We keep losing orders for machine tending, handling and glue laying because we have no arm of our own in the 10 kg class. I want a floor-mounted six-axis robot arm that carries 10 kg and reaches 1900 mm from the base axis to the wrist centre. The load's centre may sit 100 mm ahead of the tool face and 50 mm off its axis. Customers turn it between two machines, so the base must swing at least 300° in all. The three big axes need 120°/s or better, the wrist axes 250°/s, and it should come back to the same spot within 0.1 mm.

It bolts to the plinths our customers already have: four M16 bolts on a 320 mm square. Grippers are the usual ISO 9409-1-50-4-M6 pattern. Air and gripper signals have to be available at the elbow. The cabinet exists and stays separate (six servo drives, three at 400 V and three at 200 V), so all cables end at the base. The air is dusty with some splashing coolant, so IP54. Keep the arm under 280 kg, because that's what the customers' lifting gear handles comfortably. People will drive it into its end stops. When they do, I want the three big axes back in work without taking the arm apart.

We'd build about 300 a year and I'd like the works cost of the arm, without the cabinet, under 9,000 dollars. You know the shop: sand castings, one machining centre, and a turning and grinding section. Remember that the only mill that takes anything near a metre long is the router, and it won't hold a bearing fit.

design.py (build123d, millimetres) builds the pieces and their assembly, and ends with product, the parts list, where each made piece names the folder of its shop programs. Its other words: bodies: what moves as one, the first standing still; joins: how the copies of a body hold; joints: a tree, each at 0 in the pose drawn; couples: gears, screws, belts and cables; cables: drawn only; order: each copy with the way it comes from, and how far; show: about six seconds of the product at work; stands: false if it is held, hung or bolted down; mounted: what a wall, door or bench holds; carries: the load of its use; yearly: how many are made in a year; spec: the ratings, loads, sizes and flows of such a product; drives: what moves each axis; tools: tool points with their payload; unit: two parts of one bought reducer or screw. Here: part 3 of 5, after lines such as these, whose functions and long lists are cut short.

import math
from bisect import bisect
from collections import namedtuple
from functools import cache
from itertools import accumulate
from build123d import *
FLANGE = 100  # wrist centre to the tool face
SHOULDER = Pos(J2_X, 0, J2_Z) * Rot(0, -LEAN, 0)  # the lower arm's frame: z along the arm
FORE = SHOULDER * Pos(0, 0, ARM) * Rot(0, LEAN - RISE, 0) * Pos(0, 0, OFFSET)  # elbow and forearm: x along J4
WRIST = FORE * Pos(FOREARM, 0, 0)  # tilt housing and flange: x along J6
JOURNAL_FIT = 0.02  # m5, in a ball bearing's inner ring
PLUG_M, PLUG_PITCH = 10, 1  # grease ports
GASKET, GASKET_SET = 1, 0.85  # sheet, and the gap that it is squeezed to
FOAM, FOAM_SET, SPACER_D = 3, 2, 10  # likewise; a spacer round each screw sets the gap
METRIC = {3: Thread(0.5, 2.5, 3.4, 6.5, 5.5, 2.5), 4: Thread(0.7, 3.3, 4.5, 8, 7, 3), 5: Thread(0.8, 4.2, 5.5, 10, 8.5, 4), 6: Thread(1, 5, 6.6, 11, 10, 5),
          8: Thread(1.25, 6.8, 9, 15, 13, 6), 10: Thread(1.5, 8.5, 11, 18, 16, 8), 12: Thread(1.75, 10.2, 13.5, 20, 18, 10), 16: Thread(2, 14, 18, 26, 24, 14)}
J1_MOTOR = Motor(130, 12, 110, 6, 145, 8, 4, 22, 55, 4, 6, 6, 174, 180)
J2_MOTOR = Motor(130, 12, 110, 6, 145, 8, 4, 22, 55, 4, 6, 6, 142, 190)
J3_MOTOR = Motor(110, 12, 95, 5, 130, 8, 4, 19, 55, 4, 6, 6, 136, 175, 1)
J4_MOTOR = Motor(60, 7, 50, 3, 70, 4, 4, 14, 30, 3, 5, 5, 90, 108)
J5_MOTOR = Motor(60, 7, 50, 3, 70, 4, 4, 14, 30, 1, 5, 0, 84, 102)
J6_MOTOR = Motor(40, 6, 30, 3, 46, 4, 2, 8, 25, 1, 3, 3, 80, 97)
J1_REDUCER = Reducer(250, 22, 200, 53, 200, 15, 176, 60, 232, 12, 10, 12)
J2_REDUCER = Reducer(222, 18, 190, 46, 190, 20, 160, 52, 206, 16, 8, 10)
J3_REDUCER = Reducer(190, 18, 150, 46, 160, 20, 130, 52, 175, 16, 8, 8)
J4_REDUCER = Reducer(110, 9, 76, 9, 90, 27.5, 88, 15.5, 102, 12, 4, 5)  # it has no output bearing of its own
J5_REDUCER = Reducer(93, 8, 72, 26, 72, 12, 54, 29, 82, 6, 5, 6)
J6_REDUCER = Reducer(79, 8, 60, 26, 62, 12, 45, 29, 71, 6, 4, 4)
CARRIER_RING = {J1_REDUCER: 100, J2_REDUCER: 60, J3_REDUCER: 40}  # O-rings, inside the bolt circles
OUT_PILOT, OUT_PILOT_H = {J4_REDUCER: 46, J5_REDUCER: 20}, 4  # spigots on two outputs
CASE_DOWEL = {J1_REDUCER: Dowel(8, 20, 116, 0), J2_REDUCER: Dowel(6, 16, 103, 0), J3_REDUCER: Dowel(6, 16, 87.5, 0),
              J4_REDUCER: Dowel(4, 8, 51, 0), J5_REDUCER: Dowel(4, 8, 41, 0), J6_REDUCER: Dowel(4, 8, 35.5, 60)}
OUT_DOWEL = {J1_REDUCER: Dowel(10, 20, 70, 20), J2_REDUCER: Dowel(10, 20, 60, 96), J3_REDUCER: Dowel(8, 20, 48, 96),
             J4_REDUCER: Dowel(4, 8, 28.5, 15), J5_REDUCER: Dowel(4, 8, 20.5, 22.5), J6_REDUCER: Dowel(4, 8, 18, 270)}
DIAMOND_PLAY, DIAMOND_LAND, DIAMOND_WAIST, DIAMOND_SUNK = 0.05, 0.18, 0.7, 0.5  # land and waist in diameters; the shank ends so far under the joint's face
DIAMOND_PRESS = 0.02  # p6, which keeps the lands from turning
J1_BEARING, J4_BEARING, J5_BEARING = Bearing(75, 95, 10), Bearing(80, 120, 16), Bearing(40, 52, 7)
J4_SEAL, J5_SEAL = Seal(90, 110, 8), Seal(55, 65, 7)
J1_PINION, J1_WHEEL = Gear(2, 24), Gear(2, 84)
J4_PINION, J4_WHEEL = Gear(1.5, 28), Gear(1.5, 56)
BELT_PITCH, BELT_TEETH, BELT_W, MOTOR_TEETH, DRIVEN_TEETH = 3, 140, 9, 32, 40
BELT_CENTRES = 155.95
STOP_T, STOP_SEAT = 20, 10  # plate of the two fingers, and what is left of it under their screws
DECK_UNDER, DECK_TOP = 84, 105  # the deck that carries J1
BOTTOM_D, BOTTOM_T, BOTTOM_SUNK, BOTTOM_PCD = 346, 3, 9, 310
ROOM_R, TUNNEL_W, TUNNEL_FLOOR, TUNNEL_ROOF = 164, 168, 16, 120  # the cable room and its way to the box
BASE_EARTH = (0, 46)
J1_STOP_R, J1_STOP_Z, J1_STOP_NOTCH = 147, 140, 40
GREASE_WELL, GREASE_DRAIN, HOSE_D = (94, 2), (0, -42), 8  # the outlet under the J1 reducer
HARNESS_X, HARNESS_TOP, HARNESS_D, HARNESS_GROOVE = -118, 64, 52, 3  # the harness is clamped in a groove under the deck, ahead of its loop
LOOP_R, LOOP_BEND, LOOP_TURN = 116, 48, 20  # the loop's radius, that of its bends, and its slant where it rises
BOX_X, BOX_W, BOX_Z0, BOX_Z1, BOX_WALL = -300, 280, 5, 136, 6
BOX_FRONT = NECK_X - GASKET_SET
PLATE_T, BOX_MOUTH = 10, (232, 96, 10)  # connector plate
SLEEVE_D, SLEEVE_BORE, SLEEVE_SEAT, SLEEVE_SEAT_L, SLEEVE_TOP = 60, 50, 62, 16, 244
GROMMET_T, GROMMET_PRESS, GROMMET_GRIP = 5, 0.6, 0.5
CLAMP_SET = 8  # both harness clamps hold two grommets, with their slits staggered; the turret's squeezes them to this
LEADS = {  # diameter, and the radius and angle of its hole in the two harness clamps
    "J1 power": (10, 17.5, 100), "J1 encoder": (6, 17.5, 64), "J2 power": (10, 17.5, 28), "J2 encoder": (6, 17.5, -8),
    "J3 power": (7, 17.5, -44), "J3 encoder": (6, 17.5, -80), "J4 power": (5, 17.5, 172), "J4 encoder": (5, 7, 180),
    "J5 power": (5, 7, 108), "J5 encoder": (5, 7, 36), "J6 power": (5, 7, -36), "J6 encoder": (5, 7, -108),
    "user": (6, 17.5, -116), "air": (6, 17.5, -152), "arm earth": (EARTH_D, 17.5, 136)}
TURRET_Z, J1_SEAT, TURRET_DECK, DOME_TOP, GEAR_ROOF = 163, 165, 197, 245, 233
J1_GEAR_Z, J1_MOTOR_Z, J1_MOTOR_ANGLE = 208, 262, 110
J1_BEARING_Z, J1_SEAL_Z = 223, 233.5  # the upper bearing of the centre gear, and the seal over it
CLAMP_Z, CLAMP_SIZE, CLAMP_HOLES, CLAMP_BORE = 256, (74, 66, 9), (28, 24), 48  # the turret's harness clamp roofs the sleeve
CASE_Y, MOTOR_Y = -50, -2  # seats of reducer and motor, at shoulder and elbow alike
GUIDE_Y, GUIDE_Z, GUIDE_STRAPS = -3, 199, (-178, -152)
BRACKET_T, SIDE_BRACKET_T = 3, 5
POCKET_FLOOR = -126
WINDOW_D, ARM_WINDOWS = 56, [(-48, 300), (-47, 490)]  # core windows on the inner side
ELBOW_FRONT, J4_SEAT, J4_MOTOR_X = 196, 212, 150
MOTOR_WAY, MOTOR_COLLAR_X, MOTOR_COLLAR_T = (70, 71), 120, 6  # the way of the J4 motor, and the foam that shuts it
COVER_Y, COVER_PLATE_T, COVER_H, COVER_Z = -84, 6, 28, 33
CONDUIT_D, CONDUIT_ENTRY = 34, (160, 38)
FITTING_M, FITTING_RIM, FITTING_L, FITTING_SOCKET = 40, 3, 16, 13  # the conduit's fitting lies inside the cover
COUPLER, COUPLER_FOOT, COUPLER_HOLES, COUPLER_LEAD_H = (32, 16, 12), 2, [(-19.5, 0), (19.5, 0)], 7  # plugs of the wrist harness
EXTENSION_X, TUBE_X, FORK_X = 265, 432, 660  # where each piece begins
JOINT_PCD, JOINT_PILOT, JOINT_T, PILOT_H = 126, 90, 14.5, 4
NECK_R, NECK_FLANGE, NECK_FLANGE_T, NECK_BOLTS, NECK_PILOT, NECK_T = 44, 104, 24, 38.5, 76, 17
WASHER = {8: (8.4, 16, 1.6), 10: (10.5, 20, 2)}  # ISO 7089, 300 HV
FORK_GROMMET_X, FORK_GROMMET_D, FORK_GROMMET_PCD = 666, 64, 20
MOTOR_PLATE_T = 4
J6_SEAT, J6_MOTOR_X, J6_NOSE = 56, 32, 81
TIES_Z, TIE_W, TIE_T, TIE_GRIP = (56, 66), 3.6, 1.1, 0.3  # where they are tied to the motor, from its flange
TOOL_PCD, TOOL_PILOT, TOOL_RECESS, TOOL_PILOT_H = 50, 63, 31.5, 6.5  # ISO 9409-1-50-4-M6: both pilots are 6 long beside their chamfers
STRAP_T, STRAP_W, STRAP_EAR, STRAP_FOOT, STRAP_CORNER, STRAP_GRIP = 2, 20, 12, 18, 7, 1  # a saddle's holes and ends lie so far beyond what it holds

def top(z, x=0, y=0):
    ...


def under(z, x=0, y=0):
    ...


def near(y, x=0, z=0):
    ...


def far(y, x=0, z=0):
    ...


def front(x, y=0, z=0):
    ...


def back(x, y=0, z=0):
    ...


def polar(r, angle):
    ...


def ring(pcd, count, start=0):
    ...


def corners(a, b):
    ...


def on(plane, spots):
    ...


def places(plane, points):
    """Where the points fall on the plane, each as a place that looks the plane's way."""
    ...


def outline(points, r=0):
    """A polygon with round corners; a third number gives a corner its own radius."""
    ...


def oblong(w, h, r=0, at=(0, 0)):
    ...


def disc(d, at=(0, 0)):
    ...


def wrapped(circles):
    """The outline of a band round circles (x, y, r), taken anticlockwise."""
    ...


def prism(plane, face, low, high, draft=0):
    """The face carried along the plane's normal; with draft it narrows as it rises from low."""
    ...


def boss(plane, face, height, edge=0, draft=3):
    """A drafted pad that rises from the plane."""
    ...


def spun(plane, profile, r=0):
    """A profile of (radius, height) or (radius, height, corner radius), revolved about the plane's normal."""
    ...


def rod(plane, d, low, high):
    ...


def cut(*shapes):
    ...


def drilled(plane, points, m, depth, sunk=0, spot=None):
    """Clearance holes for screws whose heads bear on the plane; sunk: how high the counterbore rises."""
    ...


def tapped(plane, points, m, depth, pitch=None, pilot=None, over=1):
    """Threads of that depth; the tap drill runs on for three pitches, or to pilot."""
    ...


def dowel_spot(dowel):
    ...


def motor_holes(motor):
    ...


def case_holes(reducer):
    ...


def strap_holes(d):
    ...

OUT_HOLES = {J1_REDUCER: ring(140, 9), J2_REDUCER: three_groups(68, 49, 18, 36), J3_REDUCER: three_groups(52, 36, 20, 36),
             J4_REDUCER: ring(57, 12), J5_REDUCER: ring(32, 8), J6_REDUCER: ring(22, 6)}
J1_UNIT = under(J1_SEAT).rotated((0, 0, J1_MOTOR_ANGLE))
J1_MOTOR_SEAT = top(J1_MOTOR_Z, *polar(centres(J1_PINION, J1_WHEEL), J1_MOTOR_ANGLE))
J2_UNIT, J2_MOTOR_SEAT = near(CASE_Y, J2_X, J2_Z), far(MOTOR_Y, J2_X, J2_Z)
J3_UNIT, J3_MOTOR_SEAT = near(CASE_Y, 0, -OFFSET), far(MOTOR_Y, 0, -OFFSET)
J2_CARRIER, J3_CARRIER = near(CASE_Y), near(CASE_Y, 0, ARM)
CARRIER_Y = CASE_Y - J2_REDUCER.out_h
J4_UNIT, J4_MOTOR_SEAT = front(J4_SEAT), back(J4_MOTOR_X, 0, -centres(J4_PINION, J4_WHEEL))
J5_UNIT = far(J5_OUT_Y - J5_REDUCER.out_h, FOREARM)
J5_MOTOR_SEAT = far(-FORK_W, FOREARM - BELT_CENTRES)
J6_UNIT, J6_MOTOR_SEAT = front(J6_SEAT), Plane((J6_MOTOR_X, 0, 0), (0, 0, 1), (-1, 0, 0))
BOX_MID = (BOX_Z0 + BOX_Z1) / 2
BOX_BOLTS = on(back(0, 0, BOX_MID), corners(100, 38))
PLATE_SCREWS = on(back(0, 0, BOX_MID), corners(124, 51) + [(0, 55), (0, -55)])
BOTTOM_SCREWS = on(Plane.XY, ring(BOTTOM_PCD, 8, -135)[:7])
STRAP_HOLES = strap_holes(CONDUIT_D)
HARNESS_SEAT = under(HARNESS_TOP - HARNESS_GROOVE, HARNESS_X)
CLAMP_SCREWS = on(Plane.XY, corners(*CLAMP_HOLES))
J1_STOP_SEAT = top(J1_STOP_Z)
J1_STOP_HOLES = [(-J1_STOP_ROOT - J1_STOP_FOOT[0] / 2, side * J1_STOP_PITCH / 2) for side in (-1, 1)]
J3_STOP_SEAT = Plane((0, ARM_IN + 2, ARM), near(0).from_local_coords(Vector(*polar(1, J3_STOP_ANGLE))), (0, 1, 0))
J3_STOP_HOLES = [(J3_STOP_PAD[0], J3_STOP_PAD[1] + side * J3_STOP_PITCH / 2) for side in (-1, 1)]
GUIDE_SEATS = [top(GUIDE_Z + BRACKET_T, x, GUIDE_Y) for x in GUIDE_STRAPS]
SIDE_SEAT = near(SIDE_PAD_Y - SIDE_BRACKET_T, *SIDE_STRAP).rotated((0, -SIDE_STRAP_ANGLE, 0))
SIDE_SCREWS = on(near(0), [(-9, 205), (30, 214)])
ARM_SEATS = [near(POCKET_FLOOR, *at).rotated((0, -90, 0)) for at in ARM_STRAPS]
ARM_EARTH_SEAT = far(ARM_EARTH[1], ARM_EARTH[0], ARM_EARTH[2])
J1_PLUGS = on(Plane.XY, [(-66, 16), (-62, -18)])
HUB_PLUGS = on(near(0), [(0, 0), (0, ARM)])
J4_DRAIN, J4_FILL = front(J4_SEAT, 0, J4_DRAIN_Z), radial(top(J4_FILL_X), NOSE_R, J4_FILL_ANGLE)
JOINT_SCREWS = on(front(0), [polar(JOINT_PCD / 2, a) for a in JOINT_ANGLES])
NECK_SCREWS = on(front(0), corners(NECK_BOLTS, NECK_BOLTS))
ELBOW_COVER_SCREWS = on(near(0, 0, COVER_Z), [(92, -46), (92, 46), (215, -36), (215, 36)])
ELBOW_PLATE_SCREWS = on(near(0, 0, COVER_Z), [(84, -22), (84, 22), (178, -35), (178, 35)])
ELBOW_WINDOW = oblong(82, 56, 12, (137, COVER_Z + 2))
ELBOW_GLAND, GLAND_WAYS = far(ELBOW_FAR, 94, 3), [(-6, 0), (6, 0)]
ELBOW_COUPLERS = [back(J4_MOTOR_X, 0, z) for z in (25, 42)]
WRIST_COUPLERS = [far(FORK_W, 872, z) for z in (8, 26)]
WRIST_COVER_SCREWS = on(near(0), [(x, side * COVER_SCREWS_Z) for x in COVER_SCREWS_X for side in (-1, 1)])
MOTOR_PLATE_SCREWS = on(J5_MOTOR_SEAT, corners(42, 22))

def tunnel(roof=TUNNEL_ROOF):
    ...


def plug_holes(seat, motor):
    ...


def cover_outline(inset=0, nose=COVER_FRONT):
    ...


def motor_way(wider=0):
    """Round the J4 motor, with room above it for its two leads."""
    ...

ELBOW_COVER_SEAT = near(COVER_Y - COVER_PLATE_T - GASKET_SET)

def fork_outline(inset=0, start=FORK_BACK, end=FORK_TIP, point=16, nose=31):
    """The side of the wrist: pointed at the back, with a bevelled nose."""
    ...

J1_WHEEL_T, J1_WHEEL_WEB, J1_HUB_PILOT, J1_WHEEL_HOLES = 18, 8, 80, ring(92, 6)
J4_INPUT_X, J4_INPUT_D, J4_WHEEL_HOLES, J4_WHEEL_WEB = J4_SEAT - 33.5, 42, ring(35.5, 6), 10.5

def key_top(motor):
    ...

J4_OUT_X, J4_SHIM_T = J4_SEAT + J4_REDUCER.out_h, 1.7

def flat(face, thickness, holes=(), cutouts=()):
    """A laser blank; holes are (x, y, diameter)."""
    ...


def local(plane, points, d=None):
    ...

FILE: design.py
def make_j4_shim():
    """Between the hub's shoulder and the bearing's inner ring."""
    with BuildPart() as shim:
        flat(disc(J4_SEAL.bore - 2), J4_SHIM_T, [(0, 0, J4_BEARING.bore + 0.8)])
    return shim.part


PLATE_SEAT = back(BOX_X - GASKET_SET, 0, BOX_MID)
Socket = namedtuple("Socket", "flange window pitch at turn")  # lengths of the bulkhead housings 24B and 10B, and where they lie
POWER_SOCKET, ENCODER_SOCKET = Socket(140, 112, 130, (-42, 24), 0), Socket(93, 65, 83, (-65, -24), 180)
SOCKETS, SOCKET_W, SOCKET_WINDOW_W, SOCKET_PITCH, SOCKET_DEPTH = (POWER_SOCKET, ENCODER_SOCKET), 43, 35, 32, 22
SOCKET_SEAT = PLATE_SEAT.offset(PLATE_T + GASKET_SET)
USER_PORT, AIR_PORT, GREASE_PORT, BATTERY_PORT, EARTH_SCREW = (-2, -12), (-2, -36), (24, -36), (39, 14), (62, -22)
BOARD_AT, BOARD_L, BOARD_W, BOARD_T, BOARD_HOLES, STANDOFF_H = (78, 20), 66, 48, 1.6, corners(29, 20), 8
BOARD_IN, BOARD_OUT = (0, -14), (0, 15)  # its two plugs
BATTERY_AT, BATTERY_HOLES = (72, -16), [(0, -32), (0, 32)]  # outside, so that it is changed with the plate shut


def socket_holes(socket):
    return corners(socket.pitch / 2, SOCKET_PITCH / 2)


def socket_window(socket, at=(0, 0)):
    return oblong(socket.window, SOCKET_WINDOW_W, 3, at)


def shifted(at, spots):
    return [(at[0] + x, at[1] + y, 0) for x, y in spots]


def plate_outline():
    return oblong(BOX_W - 12, BOX_Z1 - BOX_Z0 - 8, 8)


def make_connector_plate():
    """Thick enough for blind threads on both sides, so that none passes its gasket by."""
    face = top(PLATE_T)
    with BuildPart() as plate:
        flat(plate_outline(), PLATE_T, cutouts=[socket_window(socket, socket.at) for socket in SOCKETS])
        drilled(face, local(PLATE_SEAT, PLATE_SCREWS), 5, PLATE_T)
        tapped(face, [p for socket in SOCKETS for p in shifted(socket.at, socket_holes(socket))], 4, 6.2, pilot=7.3)
        tapped(under(0), shifted(BOARD_AT, BOARD_HOLES), 3, 5)
        tapped(face, shifted(BATTERY_AT, BATTERY_HOLES), 3, 6)
        tapped(under(0), [(*EARTH_SCREW, 0)], 5, 6.2, pilot=7.4)
        tapped(face, [(*USER_PORT, 0), (*GREASE_PORT, 0)], 16, PLATE_T + 3, 1.5)
        tapped(face, [(*AIR_PORT, 0), (*BATTERY_PORT, 0)], 12, PLATE_T + 3, 1.5)
    return plate.part


def make_battery_board():
    """Feeds the six encoders from the battery while the cabinet is off."""
    with BuildPart() as board:
        flat(oblong(BOARD_L, BOARD_W), BOARD_T, [(x, y, 3.2) for x, y in BOARD_HOLES])
    return board.part


def make_side_bracket():
    with BuildPart() as bracket:
        flat(outline([(-22, 193), (42, 202), (44, 226), (-28, 304), (-48, 284)], 6), SIDE_BRACKET_T, local(near(0), SIDE_SCREWS, METRIC[6].clear))
        tapped(top(SIDE_BRACKET_T), local(near(0), on(SIDE_SEAT, STRAP_HOLES)), 5, SIDE_BRACKET_T + 2)
    return bracket.part


GUIDE_BACK, GUIDE_FRONT, GUIDE_TAB, GUIDE_HALF, GUIDE_H = -240, -140, -194, 36, 28
GUIDE_BEND = GUIDE_Y + GUIDE_HALF + 8


def guide_blank(side):
    """The rear conduit bracket up to y = side."""
    near_y = GUIDE_Y - GUIDE_HALF
    return outline([(GUIDE_FRONT, near_y, 4), (GUIDE_FRONT, GUIDE_Y + GUIDE_HALF, 4), (GUIDE_TAB, GUIDE_Y + GUIDE_HALF, 3), (GUIDE_TAB, side), (GUIDE_BACK, side), (GUIDE_BACK, GUIDE_Y + 14, 6), (-190, near_y, 6)])


def guide_holes():
    return local(Plane.XY, [p for seat in GUIDE_SEATS for p in on(seat, STRAP_HOLES)], METRIC[5].clear)


def make_rear_bracket():
    t, y = BRACKET_T, GUIDE_BEND
    with BuildPart() as bracket:
        flat(guide_blank(y), t, guide_holes())
        add(prism(front(0), outline([(y, 0), (y + 2 * t, 0, 2 * t), (y + 2 * t, GUIDE_H), (y + t, GUIDE_H), (y + t, t, t), (y, t)]), GUIDE_BACK, GUIDE_TAB))
    return bracket.part


def saddle(d, sunk=0):
    """Squeezes something round, which runs along X and lies sunk so far below the feet."""
    r, t, end, high = d / 2, STRAP_T, d / 2 + STRAP_FOOT, d - sunk - STRAP_GRIP
    with BuildPart() as strap:
        add(prism(front(0), outline([(end, 0), (end, t), (r + t, t, t), (r + t, high + t, r + t), (-r - t, high + t, r + t), (-r - t, t, t), (-end, t), (-end, 0),
                                     (-r, 0, 2 * t), (-r, high, r), (r, high, r), (r, 0, 2 * t)]), -STRAP_W / 2, STRAP_W / 2))
        add(prism(Plane.XY, oblong(STRAP_W + 0.02, 2 * end + 0.02, STRAP_CORNER), -1, 2 * d), mode=Mode.INTERSECT)
        with Locations(*strap_holes(d)):
            Hole(METRIC[5].clear / 2)
    return strap.part


def make_conduit_strap():
    return saddle(CONDUIT_D)


def make_harness_strap():
    return saddle(HARNESS_D, HARNESS_GROOVE)


def make_clamp_plate():
    """Squeezes the turret's grommet round the leads and onto its seat."""
    with BuildPart() as plate:
        flat(oblong(*CLAMP_SIZE), BRACKET_T, [(0, 0, CLAMP_BORE), *local(Plane.XY, CLAMP_SCREWS, METRIC[5].clear)])
    return plate.part


def make_elbow_plate():
    with BuildPart() as plate:
        flat(cover_outline(), COVER_PLATE_T, local(near(0), ELBOW_PLATE_SCREWS, METRIC[5].clear), [ELBOW_WINDOW])
        tapped(top(COVER_PLATE_T), local(near(0), ELBOW_COVER_SCREWS), 5, COVER_PLATE_T + 2)
    return plate.part


def gasket(outer, inner, screws, hole, land, plane=near(0), thickness=GASKET):
    spots = local(plane, screws, hole)
    with BuildPart() as part:
        flat(outer, thickness, spots, inner.cut(*[disc(2 * land, (x, y)) for x, y, _ in spots]).faces())
    return part.part


def make_elbow_gasket():
    return gasket(cover_outline(), cover_outline(6), ELBOW_COVER_SCREWS, METRIC[5].clear, 10.5)


def make_plate_gasket():
    return gasket(plate_outline(), oblong(*BOX_MOUTH), PLATE_SCREWS, METRIC[5].clear, 6, PLATE_SEAT)


def flange_gasket(socket):
    with BuildPart() as part:
        flat(oblong(socket.flange, SOCKET_W, 4), GASKET, [(x, y, METRIC[4].clear) for x, y in socket_holes(socket)], [socket_window(socket)])
    return part.part


def make_socket_gasket():
    return flange_gasket(ENCODER_SOCKET)


def make_power_gasket():
    return flange_gasket(POWER_SOCKET)


def make_box_gasket():
    return gasket(oblong(222, 124, 8, (0, 69)), tunnel(), BOX_BOLTS, METRIC[6].clear, 6, back(0))


def make_bottom_gasket():
    """Closed-cell foam."""
    return gasket(disc(BOTTOM_D), disc(2 * ROOM_R), BOTTOM_SCREWS, SPACER_D, 12, under(0), FOAM)


def lead_holes(turn=0):
    return [(*polar(r, angle + turn), d - GROMMET_GRIP) for d, r, angle in LEADS.values()]


def make_cable_grommet():
    """Fills the base's strap and groove, and grips each lead; the knife slits that let the leads in are left out"""
    r = (HARNESS_D + GROMMET_PRESS) / 2
    with BuildPart() as grommet:
        flat(outline([(-r, -r, 2), (r, -r, r), (r, r, r), (-r, r, 2)]), GROMMET_T, lead_holes(LOOP_TURN))
    return grommet.part


def make_turret_grommet():
    """Grips and seals each lead over the J1 sleeve, and turns with the turret; slit likewise"""
    with BuildPart() as grommet:
        flat(oblong(*CLAMP_SIZE), GROMMET_T, lead_holes() + local(Plane.XY, CLAMP_SCREWS, SPACER_D))
    return grommet.part


def make_motor_collar():
    """Closed-cell foam between the J4 motor, its two leads and the elbow; slit likewise"""
    z = J4_MOTOR_SEAT.origin.Z
    with BuildPart() as collar:
        flat(motor_way(1.5), MOTOR_COLLAR_T, [(at.X, z + at.Y, LEADS["J4 power"][0] - GROMMET_GRIP) for at, _ in motor_plugs(J4_MOTOR)], [Pos(0, z) * motor_waist(J4_MOTOR, 1)])
    return collar.part


def make_wrist_grommet():
    """Grips and seals the four leads in the fork's neck; slit likewise"""
    with BuildPart() as grommet:
        flat(disc(FORK_GROMMET_D + GROMMET_PRESS), GROMMET_T, [(x, y, LEADS["J5 power"][0] - GROMMET_GRIP) for x, y in ring(FORK_GROMMET_PCD, 4, 45)])
    return grommet.part


def make_wrist_gasket():
    return gasket(fork_outline(), fork_outline(7), WRIST_COVER_SCREWS, METRIC[4].clear, 7.5)


def make_j5_motor_plate():
    """Slotted, to tension the belt."""
    slots = [oblong(10.5, METRIC[4].clear, METRIC[4].clear / 2, (x, y)) for x, y, _ in local(J5_MOTOR_SEAT, MOTOR_PLATE_SCREWS)]
    with BuildPart() as plate:
        flat(oblong(104, 66, 5), MOTOR_PLATE_T, [(0, 0, J5_MOTOR.pilot + 0.4)], slots)
        tapped(top(MOTOR_PLATE_T), on(Plane.XY, motor_holes(J5_MOTOR)), 4, MOTOR_PLATE_T + 1.5)
    return plate.part


def end_washer(motor, thickness):
    with BuildPart() as washer:
        flat(disc(motor.shaft + 8), thickness, [(0, 0, METRIC[motor.end_screw].clear)])
    return washer.part


def make_j1_end_washer():
    return end_washer(J1_MOTOR, 3)


def make_j4_end_washer():
    return end_washer(J4_MOTOR, 2)


# ================================================================ bought parts, to their catalogue sizes
def hexagon(across_flats):
    return outline(ring(across_flats / math.cos(math.radians(30)), 6))


def holes_at(plane, spots, d, depth):
    cut(*[rod(Plane(place), d, -depth, 0) for place in places(plane, on(plane, spots))])


@cache
def screw(standard, m, length):
    """ISO 4762 cap screw or ISO 7380 button head."""
    r, t = m / 2, METRIC[m]
    head = [(t.head / 2, 0), (t.head / 2, 0.9 * m), (t.head / 2 - 0.1 * m, m)] if standard == "ISO4762" else [(0.95 * m, 0), (0.95 * m, 0.1 * m), (0.7 * m, 0.42 * m), (0.42 * m, 0.55 * m)]
    high, key = head[-1][1], t.key if standard == "ISO4762" else {3: 2, 4: 2.5, 5: 3, 6: 4}[m]
    with BuildPart() as part:
        add(spun(Plane.XY, [(0, -length), (r - 0.4 * t.pitch, -length), (r, 0.4 * t.pitch - length), (r, 0), *head, (0, high)]))
        cut(prism(Plane.XY, hexagon(key), 0.45 * high, high))
    return part.part


def rotor_profile(motor, gap=0):
    """Shaft, magnet pack, brake disc and encoder disc; gap gives the room that they turn in."""
    j, pack, b = motor.shaft / 2 + 1.5, 0.27 * motor.side + gap, motor.body
    return [(j + gap / 20, 0.14 * b - gap), (pack, 0.14 * b - gap), (pack, 0.62 * b + gap), (j + gap / 20, 0.62 * b + gap), (j + gap / 20, 0.76 * b - gap), (pack, 0.76 * b - gap), (pack, 0.8 * b + gap),
            (j + gap / 20, 0.8 * b + gap), (j + gap / 20, motor.length - 9 - gap), (0.7 * pack, motor.length - 9 - gap), (0.7 * pack, motor.length - 7 + gap), (0, motor.length - 7 + gap)]


def motor_plugs(motor):
    """Where the power and encoder leads leave their plugs, and which way."""
    if motor.side >= 100:
        return [(Vector(x, motor.side / 2 + 22, z + motor.lead * 22), Vector(0, 0, motor.lead)) for x, z in ((-22, motor.body - 30), (22, motor.body - 20))]
    return [(Vector(x, motor.side / 2 + 3, motor.body + 1), Vector(0, 0, motor.lead)) for x in (-4.5, 4.5)]


def motor_ring(motor):
    return motor.pilot + 5


def face_groove(plane, ring_d):
    """For an O-ring of 2 mm cord."""
    cut(rod(plane, ring_d + 5, -1.6, 0) - rod(plane, ring_d - 0.4, -2, 1))


def motor_notch(motor):
    return motor.pcd / 2 * math.sqrt(0.5) - METRIC[motor.screw].head / 2 - 0.6


def motor_waist(motor, less=0):
    """The section of the stator, notched for the flange screws."""
    s, notch = motor.side / 2 - less, motor_notch(motor) - less
    return outline([(s, -notch), (s, notch), (notch, notch), (notch, s), (-notch, s), (-notch, notch), (-s, notch), (-s, -notch), (-notch, -notch), (-notch, -s), (notch, -s), (notch, -notch)], motor.side / 45)


@cache
def motor_case(motor):
    """AC servo motor with brake and absolute encoder, and its two keyed plugs; the flange is on z = 0, the shaft points down."""
    s = motor.side / 2
    with BuildPart() as case:
        add(prism(Plane.XY, oblong(motor.side, motor.side, motor.side / 14), 0, motor.plate))
        add(prism(Plane.XY, motor_waist(motor), motor.plate, motor.body))
        cap = 0.72 * s + (2 if motor.side < 60 else 0)
        add(spun(Plane.XY, [(0, motor.body), (cap, motor.body), (cap, motor.length, 3), (0, motor.length)]))
        add(spun(Plane.XY, [(0, -motor.pilot_h), (motor.pilot / 2 - 0.5, -motor.pilot_h), (motor.pilot / 2, 0.5 - motor.pilot_h), (motor.pilot / 2, 0), (0, 0)]))
        for (at, way), d in zip(motor_plugs(motor), (28, 22)):
            if motor.side >= 100:
                add([rod(far(0, at.X, at.Z - 22 * way.Z), d, s - 1, at.Y + d / 2), rod(Plane(at, z_dir=-way), d - 5, 0, 22)])
            else:
                add(prism(Plane.XY, oblong(7.5, 18, 1, (at.X, at.Y - 5.5)), motor.body + 1, motor.length - 4))
        for z in (0.66 * motor.body, 0.88 * motor.body):  # joints of stator, brake and end shield
            cut(*[prism(Plane.XY, oblong(2, motor.side, at=(x, 0)), z, z + 0.8) for x in (-s, s)], prism(Plane.XY, oblong(motor.side, 2, at=(0, -s)), z, z + 0.8))
        holes_at(top(motor.plate), motor_holes(motor), METRIC[motor.screw].clear, motor.plate)
        if motor.side >= 100:
            face_groove(under(0), motor_ring(motor))
        cut(spun(Plane.XY, [(0, -10), (motor.shaft / 2 + 1.52, -10), *rotor_profile(motor, 0.4)]))
    return case.part


@cache
def motor_shaft(motor):
    r, collar, tip = motor.shaft / 2, -motor.pilot_h - motor.collar, -motor.shaft_l
    with BuildPart() as shaft:
        add(spun(Plane.XY, [(0, tip), (r - 0.5, tip), (r, tip + 0.5), (r, collar), (r + 1.5, collar), *rotor_profile(motor)]))
        if motor.key:
            add(prism(front(0), oblong(motor.key, 0.5 * motor.shaft_l, motor.key / 2, (0, tip + 0.25 * motor.shaft_l + 2)), r / 2, key_top(motor)))
        if motor.end_screw:
            holes_at(under(tip), [(0, 0)], motor.end_screw, 2.7 * motor.end_screw)
    return shaft.part


def dowel_socket(plane, dowel, pattern=None):
    cut(*[rod(Plane(place), dowel.d, -dowel.length / 2 - 1, 0) for place in places(plane, on(pattern or plane, dowel_spot(dowel)))])


def cycloidal_core(reducer, gap=0):
    """The carrier between its two main bearings; gap gives the case's bore."""
    r, low, high = reducer.out / 2 + gap, -reducer.spigot_h, reducer.body_h
    race = min(5, (min(reducer.body, reducer.spigot) - reducer.out) / 2 - 5)
    return [(r, low), (r, low + 6 - gap), (r + race, low + 11), (r + race, 2 + gap), (r - 8, 2 + gap), (r - 8, high - 22 - gap), (r + race, high - 22 - gap), (r + race, high - 13), (r, high - 8 + gap), (r, high)]


@cache
def cycloidal_case(reducer):
    f, b, s, h, mid = reducer.flange / 2, reducer.body / 2, reducer.spigot / 2, reducer.spigot_h, -reducer.spigot_h / 2
    outside = [(b - 1, reducer.body_h), (b, reducer.body_h - 1), (b, reducer.flange_t), (f - 1, reducer.flange_t), (f, reducer.flange_t - 1), (f, 0), (s, 0),
               (s, mid + 2.1), (s - 2.5, mid + 2.1), (s - 2.5, mid - 2.1), (s, mid - 2.1), (s, 1 - h), (s - 1, -h)]
    with BuildPart() as case:
        add(spun(Plane.XY, cycloidal_core(reducer, 0.05) + outside))
        holes_at(top(reducer.flange_t), case_holes(reducer), METRIC[reducer.screw].clear, reducer.flange_t)
        dowel_socket(under(0), CASE_DOWEL[reducer], Plane.XY)
    return case.part


CARRIER_THREAD, INPUT_TOP = 22, 44


@cache
def cycloidal_carrier(reducer):
    r, h = reducer.out / 2, reducer.out_h
    hole = [(36.5, h), (36.5, 26), (42.05, 26), (42.05, 20.05), (47.05, 20.05), (47.05, 9.95), (42.05, 9.95), (42.05, -reducer.spigot_h)] if reducer == J1_REDUCER else [(10.5, h), (10.5, 17), (17.05, 17), (17.05, -reducer.spigot_h)]
    with BuildPart() as carrier:
        add(spun(Plane.XY, cycloidal_core(reducer) + [(r, h - 0.5), (r - 0.5, h)] + hole))
        holes_at(top(h), OUT_HOLES[reducer], reducer.out_screw, CARRIER_THREAD)
        dowel_socket(top(h), OUT_DOWEL[reducer])
        face_groove(top(h), CARRIER_RING[reducer])
    return carrier.part


def make_j1_input():
    """The hollow centre gear of the J1 reducer; it runs in one bearing of the reducer and in one of the turret."""
    face, shoulder, r, journal = J1_SEAT - J1_GEAR_Z, J1_SEAT - J1_BEARING_Z, SLEEVE_D / 2 + 1, (J1_BEARING.bore + JOURNAL_FIT) / 2
    end = shoulder - J1_BEARING.width
    with BuildPart() as hub:
        add(spun(Plane.XY, [(r, end), (journal - 0.6, end), (journal, end + 0.6), (journal, shoulder), (J1_HUB_PILOT / 2, shoulder), (J1_HUB_PILOT / 2, face),
                            (53, face), (53, face + 12), (42, face + 12), (42, 10), (47, 10), (47, 20), (42, 20), (42, 25), (r, 25)]))
        holes_at(under(face), J1_WHEEL_HOLES, 6, 12)
    return hub.part


@cache
def input_gear(motor):
    """The input shaft of a solid cycloidal reducer, bored and keyed for its motor."""
    face = CASE_Y - MOTOR_Y
    low, tip = face + motor.pilot_h + motor.collar, face + motor.shaft_l
    with BuildPart() as gear:
        add(spun(Plane.XY, [(motor.shaft / 2 + 0.6, low), (17, low), (17, 16), (10, 16), (10, INPUT_TOP), (3.3, INPUT_TOP), (3.3, tip + 0.5), (motor.shaft / 2 + 0.01, tip + 0.5), (motor.shaft / 2 + 0.01, low + 0.6)]))
        cut(prism(Plane.XY, oblong(key_top(motor) + 0.3, motor.key + 0.02, at=((key_top(motor) + 0.3) / 2, 0)), low, tip))
    return gear.part


def cup_profile(reducer, gap=0):
    """The flexspline's cup and the inner ring of the crossed roller bearing, from the cup's mouth outward."""
    cup, r, h = 0.35 * reducer.spigot + gap, reducer.out / 2 + gap, reducer.body_h
    return [(cup, -9 - gap), (cup, h - 11 - gap), (r, h - 11 - gap), (r, h - 8.5), (r + 2.5, h - 6), (r, h - 3.5), (r, h)]


@cache
def strain_wave_case(reducer):
    f, b, s, h = reducer.flange / 2, reducer.body / 2, reducer.spigot / 2, reducer.spigot_h
    with BuildPart() as case:
        add(spun(Plane.XY, [(8.05, -h), (8.05, -9.05), *cup_profile(reducer, 0.05), (b - 0.5, reducer.body_h), (b, reducer.body_h - 0.5), (b, reducer.flange_t), (f, reducer.flange_t), (f, 0), (s, 0), (s, 0.5 - h), (s - 0.5, -h)]))
        holes_at(top(reducer.flange_t), case_holes(reducer), METRIC[reducer.screw].clear, reducer.flange_t)
        dowel_socket(top(reducer.flange_t) if reducer == J5_REDUCER else under(0), CASE_DOWEL[reducer], Plane.XY)
    return case.part


WAVE_THREAD = 10


def output_pilot(reducer, bore):
    """The spigot on an output's face, from its root round to its bore."""
    r, h = OUT_PILOT.get(reducer, 0) / 2, reducer.out_h
    return [(r, h), (r, h + OUT_PILOT_H - 0.5), (r - 0.5, h + OUT_PILOT_H), (bore, h + OUT_PILOT_H)] if r else [(bore, h)]


@cache
def strain_wave_output(reducer):
    cup, r, h = 0.35 * reducer.spigot, reducer.out / 2, reducer.out_h
    with BuildPart() as output:
        add(spun(Plane.XY, [(cup - 0.8, -9), *cup_profile(reducer), (r, h - 0.5), (r - 0.5, h), *output_pilot(reducer, 4), (4, h - 14), (cup - 0.8, h - 14)]))
        holes_at(top(h), OUT_HOLES[reducer], reducer.out_screw, WAVE_THREAD)
        dowel_socket(top(h), OUT_DOWEL[reducer])
    return output.part


PULLEY_L, PULLEY_HUB, PULLEY_FLANGE, PULLEY_FACE, PULLEY_Y = 20.2, 7.5, 1.2, 10.3, -96
PULLEY_HUB_D, J5_INPUT_D, J5_INPUT_KEY, SET_SCREW_L = 24, 12, 4, 5
KEY_ANGLE = 180  # opposite one set screw
J6_HUB_TOP = 4


def wave_generator(reducer):
    cam = 0.35 * reducer.spigot - 0.85
    return [(8, -8), (cam, -8), (cam, -1), (8, -1)]


def make_j5_wave_generator():
    with BuildPart() as part:
        end = PULLEY_Y - J5_UNIT.origin.Y
        add(spun(Plane.XY, [(0, end), (J5_INPUT_D / 2 - 0.5, end), (J5_INPUT_D / 2, end + 0.5), (J5_INPUT_D / 2, -12.8), (8, -12.8), *wave_generator(J5_REDUCER), (0, -1)]))
        add(prism(front(0), oblong(J5_INPUT_KEY, 16, J5_INPUT_KEY / 2, (0, end + 10)), J5_INPUT_D / 4, J5_INPUT_D / 2 + 0.4 * J5_INPUT_KEY))
    return part.part


def make_j6_wave_generator():
    tip, r = J6_MOTOR_X + J6_MOTOR.shaft_l - J6_SEAT, J6_MOTOR.shaft / 2 + 0.01
    with BuildPart() as part:
        add(spun(Plane.XY, [(r + 0.4, -20), (8, -20), *wave_generator(J6_REDUCER), (8, J6_HUB_TOP), (1.7, J6_HUB_TOP), (1.7, tip + 0.3), (r, tip + 0.3), (r, -19.6)]))
        cut(prism(Plane.XY, oblong(key_top(J6_MOTOR) + 0.2, J6_MOTOR.key + 0.02, at=((key_top(J6_MOTOR) + 0.2) / 2, 0)), -21, tip))
    return part.part


def make_j4_reducer_case():
    unit = J4_REDUCER
    f, s, cup = unit.flange / 2, unit.spigot / 2, unit.body / 2 + 0.45
    with BuildPart() as case:
        add(spun(Plane.XY, [(17.95, -unit.spigot_h), (s - 0.8, -unit.spigot_h), (s, 0.8 - unit.spigot_h), (s, 0), (f, 0), (f, unit.flange_t - 0.5), (f - 0.5, unit.flange_t), (cup, unit.flange_t), (cup, 2), (17.95, 2)]))
        holes_at(top(unit.flange_t), case_holes(unit), METRIC[unit.screw].clear, unit.flange_t)
        dowel_socket(under(0), CASE_DOWEL[unit], Plane.XY)
    return case.part


def make_j4_reducer_output():
    """The flexspline with its flange; the hub centres and carries it."""
    unit = J4_REDUCER
    r, cup, h = unit.out / 2, unit.body / 2, unit.out_h
    with BuildPart() as output:
        add(spun(Plane.XY, [(17.95, 2.3), (cup, 2.3), (cup, unit.body_h + 0.5), (r, unit.body_h + 0.5), (r, h), *output_pilot(unit, 17.95)]))
        holes_at(top(h), OUT_HOLES[unit], unit.out_screw, WAVE_THREAD + 1)
        dowel_socket(top(h), OUT_DOWEL[unit])
    return output.part


def make_j4_reducer_input():
    low = J4_INPUT_X - J4_SEAT
    with BuildPart() as shaft:
        add(spun(Plane.XY, [(14.5, low), (J4_INPUT_D / 2, low), (J4_INPUT_D / 2, -27.9), (17.5, -27.9), (17.5, 18), (14.5, 18)]))
        holes_at(under(low), J4_WHEEL_HOLES, 3, 4.5)
    return shaft.part


def pitch_r(teeth):
    return teeth * BELT_PITCH / (2 * math.pi)


def pulley(teeth, shaft, key):
    """HTD 3M, flanged; a key drives it, and two set screws keep it in place along the shaft."""
    r, hole, hub = pitch_r(teeth) - 0.38, shaft / 2 + 0.01, PULLEY_HUB_D / 2
    groove = outline([(r + 0.3, 1), (r - 1.28, 0.92, 0.85), (r - 1.28, -0.92, 0.85), (r + 0.3, -1)])
    with BuildPart() as part:
        add(spun(Plane.XY, [(hole, 0), (hub, 0), (hub, PULLEY_HUB), (r + 2, PULLEY_HUB), (r + 2, PULLEY_HUB + PULLEY_FLANGE), (r, PULLEY_HUB + PULLEY_FLANGE), (r, PULLEY_L - PULLEY_FLANGE),
                            (r + 2, PULLEY_L - PULLEY_FLANGE), (r + 2, PULLEY_L), (hole, PULLEY_L)]))
        cut(*[prism(Plane.XY, groove, PULLEY_HUB + PULLEY_FLANGE, PULLEY_L - PULLEY_FLANGE).rotate(Axis.Z, 360 * k / teeth) for k in range(teeth)])
        cut(*[rod(plane, 4, 0, hub + 1) for plane in SET_SCREW_WAYS])
        reach = shaft / 2 + 0.4 * key + 0.3
        cut(prism(Plane.XY, oblong(reach, key + 0.02, at=(reach / 2, 0)), -1, PULLEY_L + 1).rotate(Axis.Z, KEY_ANGLE))
    return part.part


SET_SCREW_WAYS = [front(0, 0, PULLEY_HUB / 2), far(0, 0, PULLEY_HUB / 2)]
BELT_SLANT = math.asin((pitch_r(MOTOR_TEETH) - pitch_r(DRIVEN_TEETH)) / BELT_CENTRES)


def along_belt(s, h):
    """The point s along the pitch line, clockwise from the top of the motor's pulley, and h outside it."""
    r1, r2, a = pitch_r(MOTOR_TEETH), pitch_r(DRIVEN_TEETH), BELT_SLANT
    run, wrap = BELT_CENTRES * math.cos(a), r2 * (math.pi - 2 * a)
    if s < run:
        return (r1 + h) * math.sin(a) + s * math.cos(a), (r1 + h) * math.cos(a) - s * math.sin(a)
    if s < run + wrap:
        x, y = polar(r2 + h, math.degrees(math.pi / 2 - a - (s - run) / r2))
        return BELT_CENTRES + x, y
    if s < 2 * run + wrap:
        s -= run + wrap
        return BELT_CENTRES + (r2 + h) * math.sin(a) - s * math.cos(a), -(r2 + h) * math.cos(a) - s * math.sin(a)
    return polar(r1 + h, math.degrees(a - math.pi / 2 - (s - 2 * run - wrap) / r1))


def make_belt():
    tooth = [(-1.05, -0.4), (-0.8, -1), (-0.35, -1.5), (0.35, -1.5), (0.8, -1), (1.05, -0.4)]
    inside = [along_belt((k + 0.5) * BELT_PITCH + u, h) for k in range(BELT_TEETH) for u, h in tooth]
    outside = wrapped([(0, 0, pitch_r(MOTOR_TEETH) + 0.8), (BELT_CENTRES, 0, pitch_r(DRIVEN_TEETH) + 0.8)])
    with BuildPart() as belt:
        add(prism(Plane.XY, Face(outside.outer_wire(), [Wire.make_polygon(inside)]), -BELT_W / 2, BELT_W / 2))
    return belt.part


def make_set_screw():
    with BuildPart() as part:
        add(rod(Plane.XY, 4, -SET_SCREW_L, 0))
        cut(prism(Plane.XY, hexagon(2), -2.5, 0))
    return part.part


def bearing_ring(d, od, width, outer):
    """One ring of a thin-section ball bearing."""
    pitch, ball = (d + od) / 2, (od - d) / 4
    with BuildPart() as part:
        a, b = (pitch + 0.6 * ball, od) if outer else (d, pitch - 0.6 * ball)
        add(Solid.revolve(Plane.XZ * (oblong((b - a) / 2, width, 0.3, ((a + b) / 4, width / 2)) - disc(1.04 * ball, (pitch / 2, width / 2))).face(), 360, Axis.Z))
    return part.part


def bearing_balls(d, od, width):
    pitch, ball = (d + od) / 2, (od - d) / 4
    with BuildPart() as part:
        add(spun(top(width / 2), [(pitch / 2 + a * 0.17 * ball, h * ball) for a, h in ((-1, -0.2), (1, -0.2), (1, 0.6), (-1, 0.6))]))
        with Locations((0, 0, width / 2)), PolarLocations(pitch / 2, 20):
            Sphere(ball / 2)
    return part.part


def crossed_roller_ring(d, od, width, outer):
    p, c, h, edge = (d + od) / 4 - 0.5, width / 2, 0.27 * width, 0.05 * width
    r, side = (od / 2, 1) if outer else (d / 2, -1)
    track = [(p + 0.25, c + h), (p + 0.25 + h, c), (p + 0.25, c - h)] if outer else [(p - 0.25, c + h), (p, c + h), (p + h, c), (p, c - h), (p - 0.25, c - h)]
    with BuildPart() as part:
        add(spun(Plane.XY, [(p + side * 0.25, 0), (r - side * edge, 0), (r, edge), (r, width - edge), (r - side * edge, width), (p + side * 0.25, width), *track]))
    return part.part


def lip_seal(d, od, width):
    """Rotary shaft seal, its air side on z = 0."""
    r, h = d / 2, (od - d) / 2
    section = [(0.93, 0), (1, 0.1), (1, 0.9), (0.93, 1), (0.74, 1), (0.72, 0.28), (0.36, 0.28), (0.4, 0.95), (0.25, 0.95), (0, 0.72), (0.2, 0.28), (0.22, 0)]
    with BuildPart() as seal:
        add(spun(Plane.XY, [(r + a * h, b * width) for a, b in section]))
    return seal.part


def o_ring(d, cord):
    with BuildPart() as part:
        Torus((d + cord) / 2, cord / 2)
    return part.part


def make_eye_bolt():
    """DIN 580 M12."""
    with BuildPart() as bolt:
        add(spun(Plane.XY, [(0, -20.5), (5, -20.5), (6, -19.5), (6, 0), (15, 0), (15, 4.5), (3.4, 10), (0, 10)]))
        with Locations(Location((0, 0, 26), (90, 0, 0))):
            Torus(21, 6)
    return bolt.part


def make_grease_plug():
    """DIN 906 M10x1; it seals by its taper thread, which is drawn straight"""
    with BuildPart() as plug:
        add(spun(Plane.XY, [(0, -8), (4.3, -8), (5, -7.3), (5, 0), (0, 0)]))
        cut(prism(Plane.XY, hexagon(5), -4, 0))
    return plug.part

def make_cable_tie():
    """Drawn tight round the J6 motor and its two tails; it lies in the motor's frame."""
    s, notch, r = J6_MOTOR.side / 2, motor_notch(J6_MOTOR), J6_MOTOR.side / 45
    posts = [(a, b, r) for x, y in corners(s - r, notch - r) for a, b in [(x, y), (math.copysign(y, x), math.copysign(x, y))]]
    posts += [(at.X, at.Y, LEADS["J6 power"][0] / 2 - TIE_GRIP) for at, _ in motor_plugs(J6_MOTOR)]
    inside, outside = (wrapped([(x, y, r + more) for x, y, r in sorted(posts, key=lambda p: math.atan2(p[1], p[0]))]) for more in (0, TIE_T))
    with BuildPart() as tie:
        add(prism(Plane.XY, Face(outside.outer_wire(), [inside.outer_wire()]), -TIE_W / 2, TIE_W / 2))
        add(prism(front(s), oblong(6, 6, 1), 0, 4.5))
    return tie.part


@cache
def plain_ring(hole, d, thickness):
    """A spacer or a washer."""
    with BuildPart() as part:
        flat(disc(d), thickness, [(0, 0, hole)])
    return part.part


@cache
def dowel_pin(d, length):
    """ISO 2338."""
    r, edge = d / 2, d / 10
    with BuildPart() as pin:
        add(spun(Plane.XY, [(0, 0), (r - edge, 0), (r, edge), (r, length - edge), (r - edge, length), (0, length)]))
    return pin.part


@cache
def diamond_pin(d, length):
    """Locating pin with a round shank below and a diamond head above; the lands lie on its Y."""
    r, head, edge, neck, land = (d + DIAMOND_PRESS) / 2, (d - DIAMOND_PLAY) / 2, d / 10, length / 2 - DIAMOND_SUNK, DIAMOND_LAND * d / 2
    tip = math.sqrt(head * head - land * land)
    with BuildPart() as pin:
        add(spun(Plane.XY, [(0, 0), (r - edge, 0), (r, edge), (r, neck), (head, neck), (head, length - edge), (head - edge, length), (0, length)]))
        for side in (-1, 1):
            relief = [(DIAMOND_WAIST * d / 2, 0), (land, tip), (land, d), (d, d), (d, -d), (land, -d), (land, -tip)]
            cut(prism(Plane.XY, outline([(side * x, y) for x, y in relief]), neck, length))
    return pin.part


def make_window_plug():
    r = WINDOW_D / 2 + 0.4
    with BuildPart() as plug:
        add(spun(Plane.XY, [(0, 0), (r - 2.5, 0), (r - 2.5, -8), (r - 1, -8), (r, -6), (r, 0), (r + 4, 0), (r + 3, 2), (0, 2)]))
    return plug.part


def bulkhead_socket(size, pins):
    """A bulkhead housing with its insert and locking lever; pins are (x, y, diameter)."""
    with BuildPart() as socket:
        add([prism(Plane.XY, oblong(size.flange, SOCKET_W, 4), 0, 4), prism(Plane.XY, oblong(size.window + 8, SOCKET_W - 2, 5), 4, 29), prism(Plane.XY, oblong(size.window - 1, SOCKET_WINDOW_W - 1, 3), -SOCKET_DEPTH, 0)])
        cut(prism(Plane.XY, oblong(size.window + 1, SOCKET_WINDOW_W, 3), 14, 29))
        add([rod(top(0, x, y), d, 14, 24) for x, y, d in pins])
        add(prism(Plane.XY, oblong(size.window - 5, 5, 2, (0, SOCKET_W / 2 + 1)), 12, 26))
        holes_at(top(4), socket_holes(size), METRIC[4].clear, 4)
    return socket.part


MODULE_X = [14.7 * (2.5 - k) for k in range(6)]  # the six places of a 24B frame


def make_power_socket():
    """One 40 A module each for J1, J2 and J3, a blank one, and a 10 A module each for the wrist motors and for the brakes."""
    heavy = [(x, y, 4) for x in MODULE_X[:3] for y in (-10, 0, 10)]
    return bulkhead_socket(POWER_SOCKET, heavy + [(x + u, v, 1.6) for x in MODULE_X[4:] for u in (-4, 0, 4) for v in (-10.5, -3.5, 3.5, 10.5)])


def make_encoder_socket():
    return bulkhead_socket(ENCODER_SOCKET, [(7 * (i - 3), 4.6 * (k - 2.5), 1.6) for i in range(7) for k in range(6)])


def make_conduit_fitting():
    """The conduit is pushed into its socket; the claws that catch its corrugations and its sealing ring are left out"""
    r, socket = FITTING_M / 2, CONDUIT_D / 2 + 0.1
    with BuildPart() as fitting:
        add(spun(Plane.XY, [(14, -FITTING_L), (r - 0.8, -FITTING_L), (r, 0.8 - FITTING_L), (r, 0), (r + 3, 0), (r + 3, FITTING_RIM, 1.5), (socket + 1, FITTING_RIM), (socket, FITTING_RIM - 1),
                            (socket, -FITTING_SOCKET), (14, -FITTING_SOCKET)]))
    return fitting.part


def make_conduit_nut():
    with BuildPart() as nut:
        flat(hexagon(46), 5, [(0, 0, FITTING_M)])
    return nut.part


def coupler(*plugs):
    """A pair of plugs on a foot; the leads run along X, and each has a cord grip inside its plug."""
    length, width, _ = COUPLER
    with BuildPart() as pair:
        add([prism(Plane.XY, oblong(length + 14, width, 3), 0, COUPLER_FOOT), *plugs])
        holes_at(top(COUPLER_FOOT), COUPLER_HOLES, METRIC[3].clear, COUPLER_FOOT)
    return pair.part


def make_power_coupler():
    """Square, with a latch."""
    length, width, high = COUPLER
    return coupler(prism(Plane.XY, oblong(length, width, 1), COUPLER_FOOT, high), prism(Plane.XY, oblong(12, 5, 1), high, high + 1.5))


def make_encoder_coupler():
    """Round, with a locking sleeve: neither half goes into a power plug."""
    axis, half = front(0, 0, COUPLER_LEAD_H), COUPLER[0] / 2
    return coupler(rod(axis, 13, -half, half), rod(axis, 13.8, -5, 5))


DRAIN_ELBOW_H, DRAIN_ELBOW_L, UNION_H = 10, 20, 14


def make_drain_elbow():
    """Swivels on its hexagon; the hose leaves toward -X."""
    with BuildPart() as elbow:
        add([rod(Plane.XY, PLUG_M, -7, 0), prism(Plane.XY, hexagon(13), 0, 3), rod(Plane.XY, 12, 3, DRAIN_ELBOW_H + 7), rod(back(0, 0, DRAIN_ELBOW_H), 11.5, 0, DRAIN_ELBOW_L)])
        cut(rod(Plane.XY, 6, -7, DRAIN_ELBOW_H + 4.5), rod(back(0, 0, DRAIN_ELBOW_H), HOSE_D, 2, DRAIN_ELBOW_L))
    return elbow.part


def make_drain_union():
    with BuildPart() as union:
        add(port(16, 19, 9, 16, UNION_H, (HOSE_D, -9, UNION_H)))
        holes_at(top(UNION_H), [(0, 0)], PLUG_M, 10)
    return union.part


def port(m, across_flats, length, d, high, hole, at=(0, 0)):
    """A fitting with a hexagon on z = 0 and its thread below."""
    with BuildPart() as part:
        add([rod(Plane.XY, m, -length, 0), prism(Plane.XY, hexagon(across_flats), 0, 4), rod(Plane.XY, d, 4, high)])
        cut(rod(top(0, *at), *hole))
    return part.part


def make_cable_gland():
    """Its body passes the plugs of the J3 motor, and its split insert is then closed round both leads."""
    with BuildPart() as gland:
        add(port(32, 36, 10, 34, 22, (LEADS["J3 power"][0], -10, 22), GLAND_WAYS[0]))
        holes_at(top(22), GLAND_WAYS[1:], LEADS["J3 encoder"][0], 32)
    return gland.part


def make_battery():
    with BuildPart() as pack:
        add([boss(Plane.XY, oblong(32, 54, 3), 18, 2, 0), prism(Plane.XY, oblong(10, 72, 4), 0, 3)])
        holes_at(top(3), BATTERY_HOLES, METRIC[3].clear, 3)
    return pack.part


def make_standoff():
    with BuildPart() as post:
        add([prism(Plane.XY, hexagon(5.5), 0, STANDOFF_H), rod(Plane.XY, 3, -4, 0)])
        holes_at(top(STANDOFF_H), [(0, 0)], 3, 6)
    return post.part


def make_earth_lug():
    with BuildPart() as lug:
        add([prism(Plane.XY, wrapped([(0, 0, 5), (0, 9, 2.5)]), 0, 1), rod(far(0, 0, 2.6), 5, 7, 15)])
        holes_at(top(1), [(0, 0)], 5.3, 1)
    return lug.part


# ================================================================ where things sit
WORLD = Location()
FLIP = Rot(180, 0, 0)
J1_WHEEL_AT = top(J1_GEAR_Z).location * Rot(0, 0, J1_MOTOR_ANGLE)
J1_SHAFT_AT = J1_MOTOR_SEAT.location * Rot(0, 0, J1_MOTOR_ANGLE + 180 / J1_PINION.teeth)
J1_PINION_AT = J1_SHAFT_AT * Pos(0, 0, -J1_MOTOR.shaft_l - 0.5)
J2_MOTOR_AT = J2_MOTOR_SEAT.location * Rot(0, 0, -90)
J3_MOTOR_AT = FORE * J3_MOTOR_SEAT.location
J4_MOTOR_AT = FORE * J4_MOTOR_SEAT.location
J4_SHAFT_AT = J4_MOTOR_AT * Rot(0, 0, 180 / J4_PINION.teeth)
J4_PINION_AT = J4_SHAFT_AT * Pos(0, 0, -J4_MOTOR.shaft_l - 0.5)
J4_WHEEL_AT = FORE * front(J4_INPUT_X - J4_WHEEL_WEB).location
J5_MOTOR_AT = FORE * J5_MOTOR_SEAT.location * Rot(0, 0, -90)
J6_MOTOR_AT = WRIST * J6_MOTOR_SEAT.location
ALONG_FORE, ALONG_WRIST = FORE * front(0).location, WRIST * front(0).location
BELT_AT = FORE * Plane((J5_MOTOR_SEAT.origin.X, PULLEY_Y + PULLEY_HUB + PULLEY_FLANGE + PULLEY_FACE / 2, 0), (1, 0, 0), (0, 1, 0)).location
PULLEYS_AT = [BELT_AT * Pos(x, 0, 0) * Rot(0, 0, math.degrees(math.atan2(p[1], p[0] - x))) * hub_side * Pos(0, 0, -PULLEY_HUB - PULLEY_FLANGE - PULLEY_FACE / 2)
              for x, p, hub_side in ((0, along_belt((BELT_TEETH - 4.5) * BELT_PITCH, 0), FLIP), (BELT_CENTRES, along_belt(60.5 * BELT_PITCH, 0), WORLD))]
PULLEY_BORES = (J5_MOTOR.shaft, J5_INPUT_D)
PLATE_OUT, PLATE_IN = PLATE_SEAT.offset(PLATE_T), front(BOX_X - GASKET_SET, 0, BOX_MID)
BOARD_POINTS, BATTERY_POINTS = on(PLATE_SEAT, shifted(BOARD_AT, BOARD_HOLES)), on(PLATE_SEAT, shifted(BATTERY_AT, BATTERY_HOLES))
BOARD_PLACE, EARTH_PLACE = places(PLATE_IN, on(PLATE_SEAT, [BOARD_AT, EARTH_SCREW]))
BATTERY_PLACE, UNION_AT = PLATE_OUT.location * Pos(*BATTERY_AT), PLATE_OUT.location * Pos(*GREASE_PORT)
SOCKETS_AT = [SOCKET_SEAT.location * Pos(*socket.at) * Rot(0, 0, socket.turn) for socket in SOCKETS]
DRAIN_AT = under(DECK_UNDER, *GREASE_DRAIN).location
HARNESS_Z = HARNESS_TOP - (HARNESS_D - STRAP_GRIP) / 2
GROMMET_AT = Plane((HARNESS_X, 0, HARNESS_Z), (0, 0, -1), (1, 0, 0)).location
COUPLERS = [FORE * seat.location for seat in ELBOW_COUPLERS + WRIST_COUPLERS]
EARTH_STUDS = [EARTH_PLACE * Rot(0, 0, -90), under(DECK_UNDER, *BASE_EARTH).location * Rot(0, 0, 90), SHOULDER * ARM_EARTH_SEAT.location * Rot(0, 0, 180)]
CONDUIT_PORT = near(ELBOW_COVER_SEAT.origin.Y - COVER_H, *CONDUIT_ENTRY)
WRIST_SIDES = [FORE, FORE * FLIP]
STRAPS = [*(seat.location for seat in GUIDE_SEATS), SIDE_SEAT.location, *(SHOULDER * seat.location for seat in ARM_SEATS)]


def seated(frame, plane, points):
    return [frame * place for place in places(plane, points)]


def round_about(place, spots, z=0):
    return [place * Pos(x, y, z) for x, y in spots]


def keyed(place, pulley_at):
    """A shaft's place, turned until its key lies in the pulley's keyway."""
    return Plane(place.position, Plane(pulley_at * Rot(0, 0, KEY_ANGLE)).x_dir, Plane(place).z_dir).location


# Grease goes in on the motor's side of J1 to J3 and out beyond the reducer; at J4 it goes in at the bearing and out under the pinion. J5 is sealed for life
GREASE_PORTS = [*seated(WORLD, top(DOME_TOP), J1_PLUGS), *seated(WORLD, J2_MOTOR_SEAT, plug_holes(J2_MOTOR_SEAT, J2_MOTOR)),
                *seated(FORE, J3_MOTOR_SEAT, plug_holes(J3_MOTOR_SEAT, J3_MOTOR)), ALONG_WRIST * Pos(0, 0, FLANGE - TOOL_PILOT_H),
                ALONG_FORE * J4_FILL.location, UNION_AT * Pos(0, 0, UNION_H)]
OUTLET_PORTS = [*seated(SHOULDER, near(POCKET_FLOOR), HUB_PLUGS), FORE * J4_DRAIN.location]


def case_screws(place, reducer):
    return round_about(place, case_holes(reducer), reducer.flange_t)


def motor_screws(place, motor):
    return round_about(place, motor_holes(motor), motor.plate)


# The forearm's screws carry captive washers. They are tightened to 20 kN (M8) and 32 kN (M10), which puts 146 MPa on their milled seats
WASHED = {"Extension screw": seated(FORE, front(EXTENSION_X + JOINT_T), JOINT_SCREWS), "Tube screw": seated(FORE, front(TUBE_X + JOINT_T), JOINT_SCREWS),
          "Fork screw": seated(FORE, back(FORK_X - NECK_T), NECK_SCREWS)}


def on_washers(name, m, length):
    return {name: (CAP, m, length, "forearm", [seat * Pos(0, 0, WASHER[m][2]) for seat in WASHED[name]])}


# Cap screws are class 12.9. All but the earth screws go in with thread locker, which is not drawn
CAP, BUTTON = "ISO4762", "ISO7380"
SCREWS = {  # standard, thread, length, body, places
    "Bottom cover screw": (BUTTON, 5, 12, "base", seated(WORLD, under(BOTTOM_SUNK - FOAM_SET - BOTTOM_T), BOTTOM_SCREWS)),
    "Box screw": (CAP, 6, 20, "base", seated(WORLD, back(BOX_FRONT - 8), BOX_BOLTS)),
    "Connector plate screw": (BUTTON, 5, 18, "base", seated(WORLD, PLATE_OUT, PLATE_SCREWS)),
    "Socket screw": (CAP, 4, 10, "base", [p for socket, place in zip(SOCKETS, SOCKETS_AT) for p in round_about(place, socket_holes(socket), 4)]),
    "Board screw": (BUTTON, 3, 6, "base", seated(WORLD, PLATE_IN.offset(STANDOFF_H + BOARD_T), BOARD_POINTS)),
    "Battery screw": (BUTTON, 3, 8, "base", seated(WORLD, PLATE_OUT.offset(3), BATTERY_POINTS)),
    "Earth screw": (BUTTON, 5, 6, "base", [stud * Pos(0, 0, 1) for stud in EARTH_STUDS[:2]]),
    "Harness strap screw": (BUTTON, 5, 10, "base", round_about(HARNESS_SEAT.location, strap_holes(HARNESS_D), STRAP_T)),
    "J1 finger screw": (CAP, 12, 30, "base", round_about(J1_STOP_SEAT.location, J1_STOP_HOLES, STOP_SEAT)),
    "J1 carrier screw": (CAP, 12, 40, "base", round_about(under(DECK_UNDER).location, OUT_HOLES[J1_REDUCER])),
    "J1 case screw": (CAP, 10, 40, "turret", case_screws(J1_UNIT.location, J1_REDUCER)),
    "J1 stop screw": (CAP, 16, 25, "turret", [under(TURRET_Z, J1_STOP_R).location]),
    "Clamp screw": (BUTTON, 5, 18, "turret", seated(WORLD, top(CLAMP_Z + CLAMP_SET + BRACKET_T), CLAMP_SCREWS)),
    "J1 wheel screw": (CAP, 6, 16, "J1 input", round_about(J1_WHEEL_AT, J1_WHEEL_HOLES, J1_WHEEL_WEB)),
    "J1 pinion screw": (BUTTON, 6, 16, "J1 rotor", [J1_PINION_AT * FLIP * Pos(0, 0, 3)]),
    "J1 motor screw": (CAP, 8, 25, "turret", motor_screws(J1_MOTOR_SEAT.location, J1_MOTOR)),
    "J2 case screw": (CAP, 8, 35, "turret", case_screws(J2_UNIT.location, J2_REDUCER)),
    "J2 motor screw": (CAP, 8, 25, "turret", motor_screws(J2_MOTOR_AT, J2_MOTOR)),
    "J2 input screw": (CAP, 6, 50, "J2 rotor", [J2_UNIT.offset(INPUT_TOP).location]),
    "Side bracket screw": (BUTTON, 6, 16, "turret", seated(WORLD, SIDE_SEAT, SIDE_SCREWS)),
    "Rear strap screw": (BUTTON, 5, 14, "turret", [p for strap in STRAPS[:2] for p in round_about(strap, STRAP_HOLES, STRAP_T)]),
    "Side strap screw": (BUTTON, 5, 8, "turret", round_about(STRAPS[2], STRAP_HOLES, STRAP_T)),
    "J2 carrier screw": (CAP, 10, 30, "lower arm", seated(SHOULDER, near(CARRIER_Y - 13), on(J2_CARRIER, OUT_HOLES[J2_REDUCER]))),
    "J3 carrier screw": (CAP, 8, 30, "lower arm", seated(SHOULDER, near(CARRIER_Y - 13), on(J3_CARRIER, OUT_HOLES[J3_REDUCER]))),
    "J3 finger screw": (CAP, 10, 25, "lower arm", round_about(SHOULDER * J3_STOP_SEAT.location, J3_STOP_HOLES, STOP_SEAT)),
    "Arm earth screw": (BUTTON, 5, 6, "lower arm", [EARTH_STUDS[2] * Pos(0, 0, 1)]),
    "Arm strap screw": (BUTTON, 5, 10, "lower arm", [p for strap in STRAPS[3:] for p in round_about(strap, STRAP_HOLES, STRAP_T)]),
    "J3 case screw": (CAP, 8, 35, "elbow", case_screws(FORE * J3_UNIT.location, J3_REDUCER)),
    "J3 motor screw": (CAP, 8, 25, "elbow", motor_screws(J3_MOTOR_AT, J3_MOTOR)),
    "J3 input screw": (CAP, 6, 50, "J3 rotor", [FORE * J3_UNIT.offset(INPUT_TOP).location]),
    "J4 case screw": (CAP, 4, 16, "elbow", case_screws(FORE * J4_UNIT.location, J4_REDUCER)),
    "J4 wheel screw": (CAP, 3, 14, "J4 input", round_about(J4_WHEEL_AT * FLIP, J4_WHEEL_HOLES)),
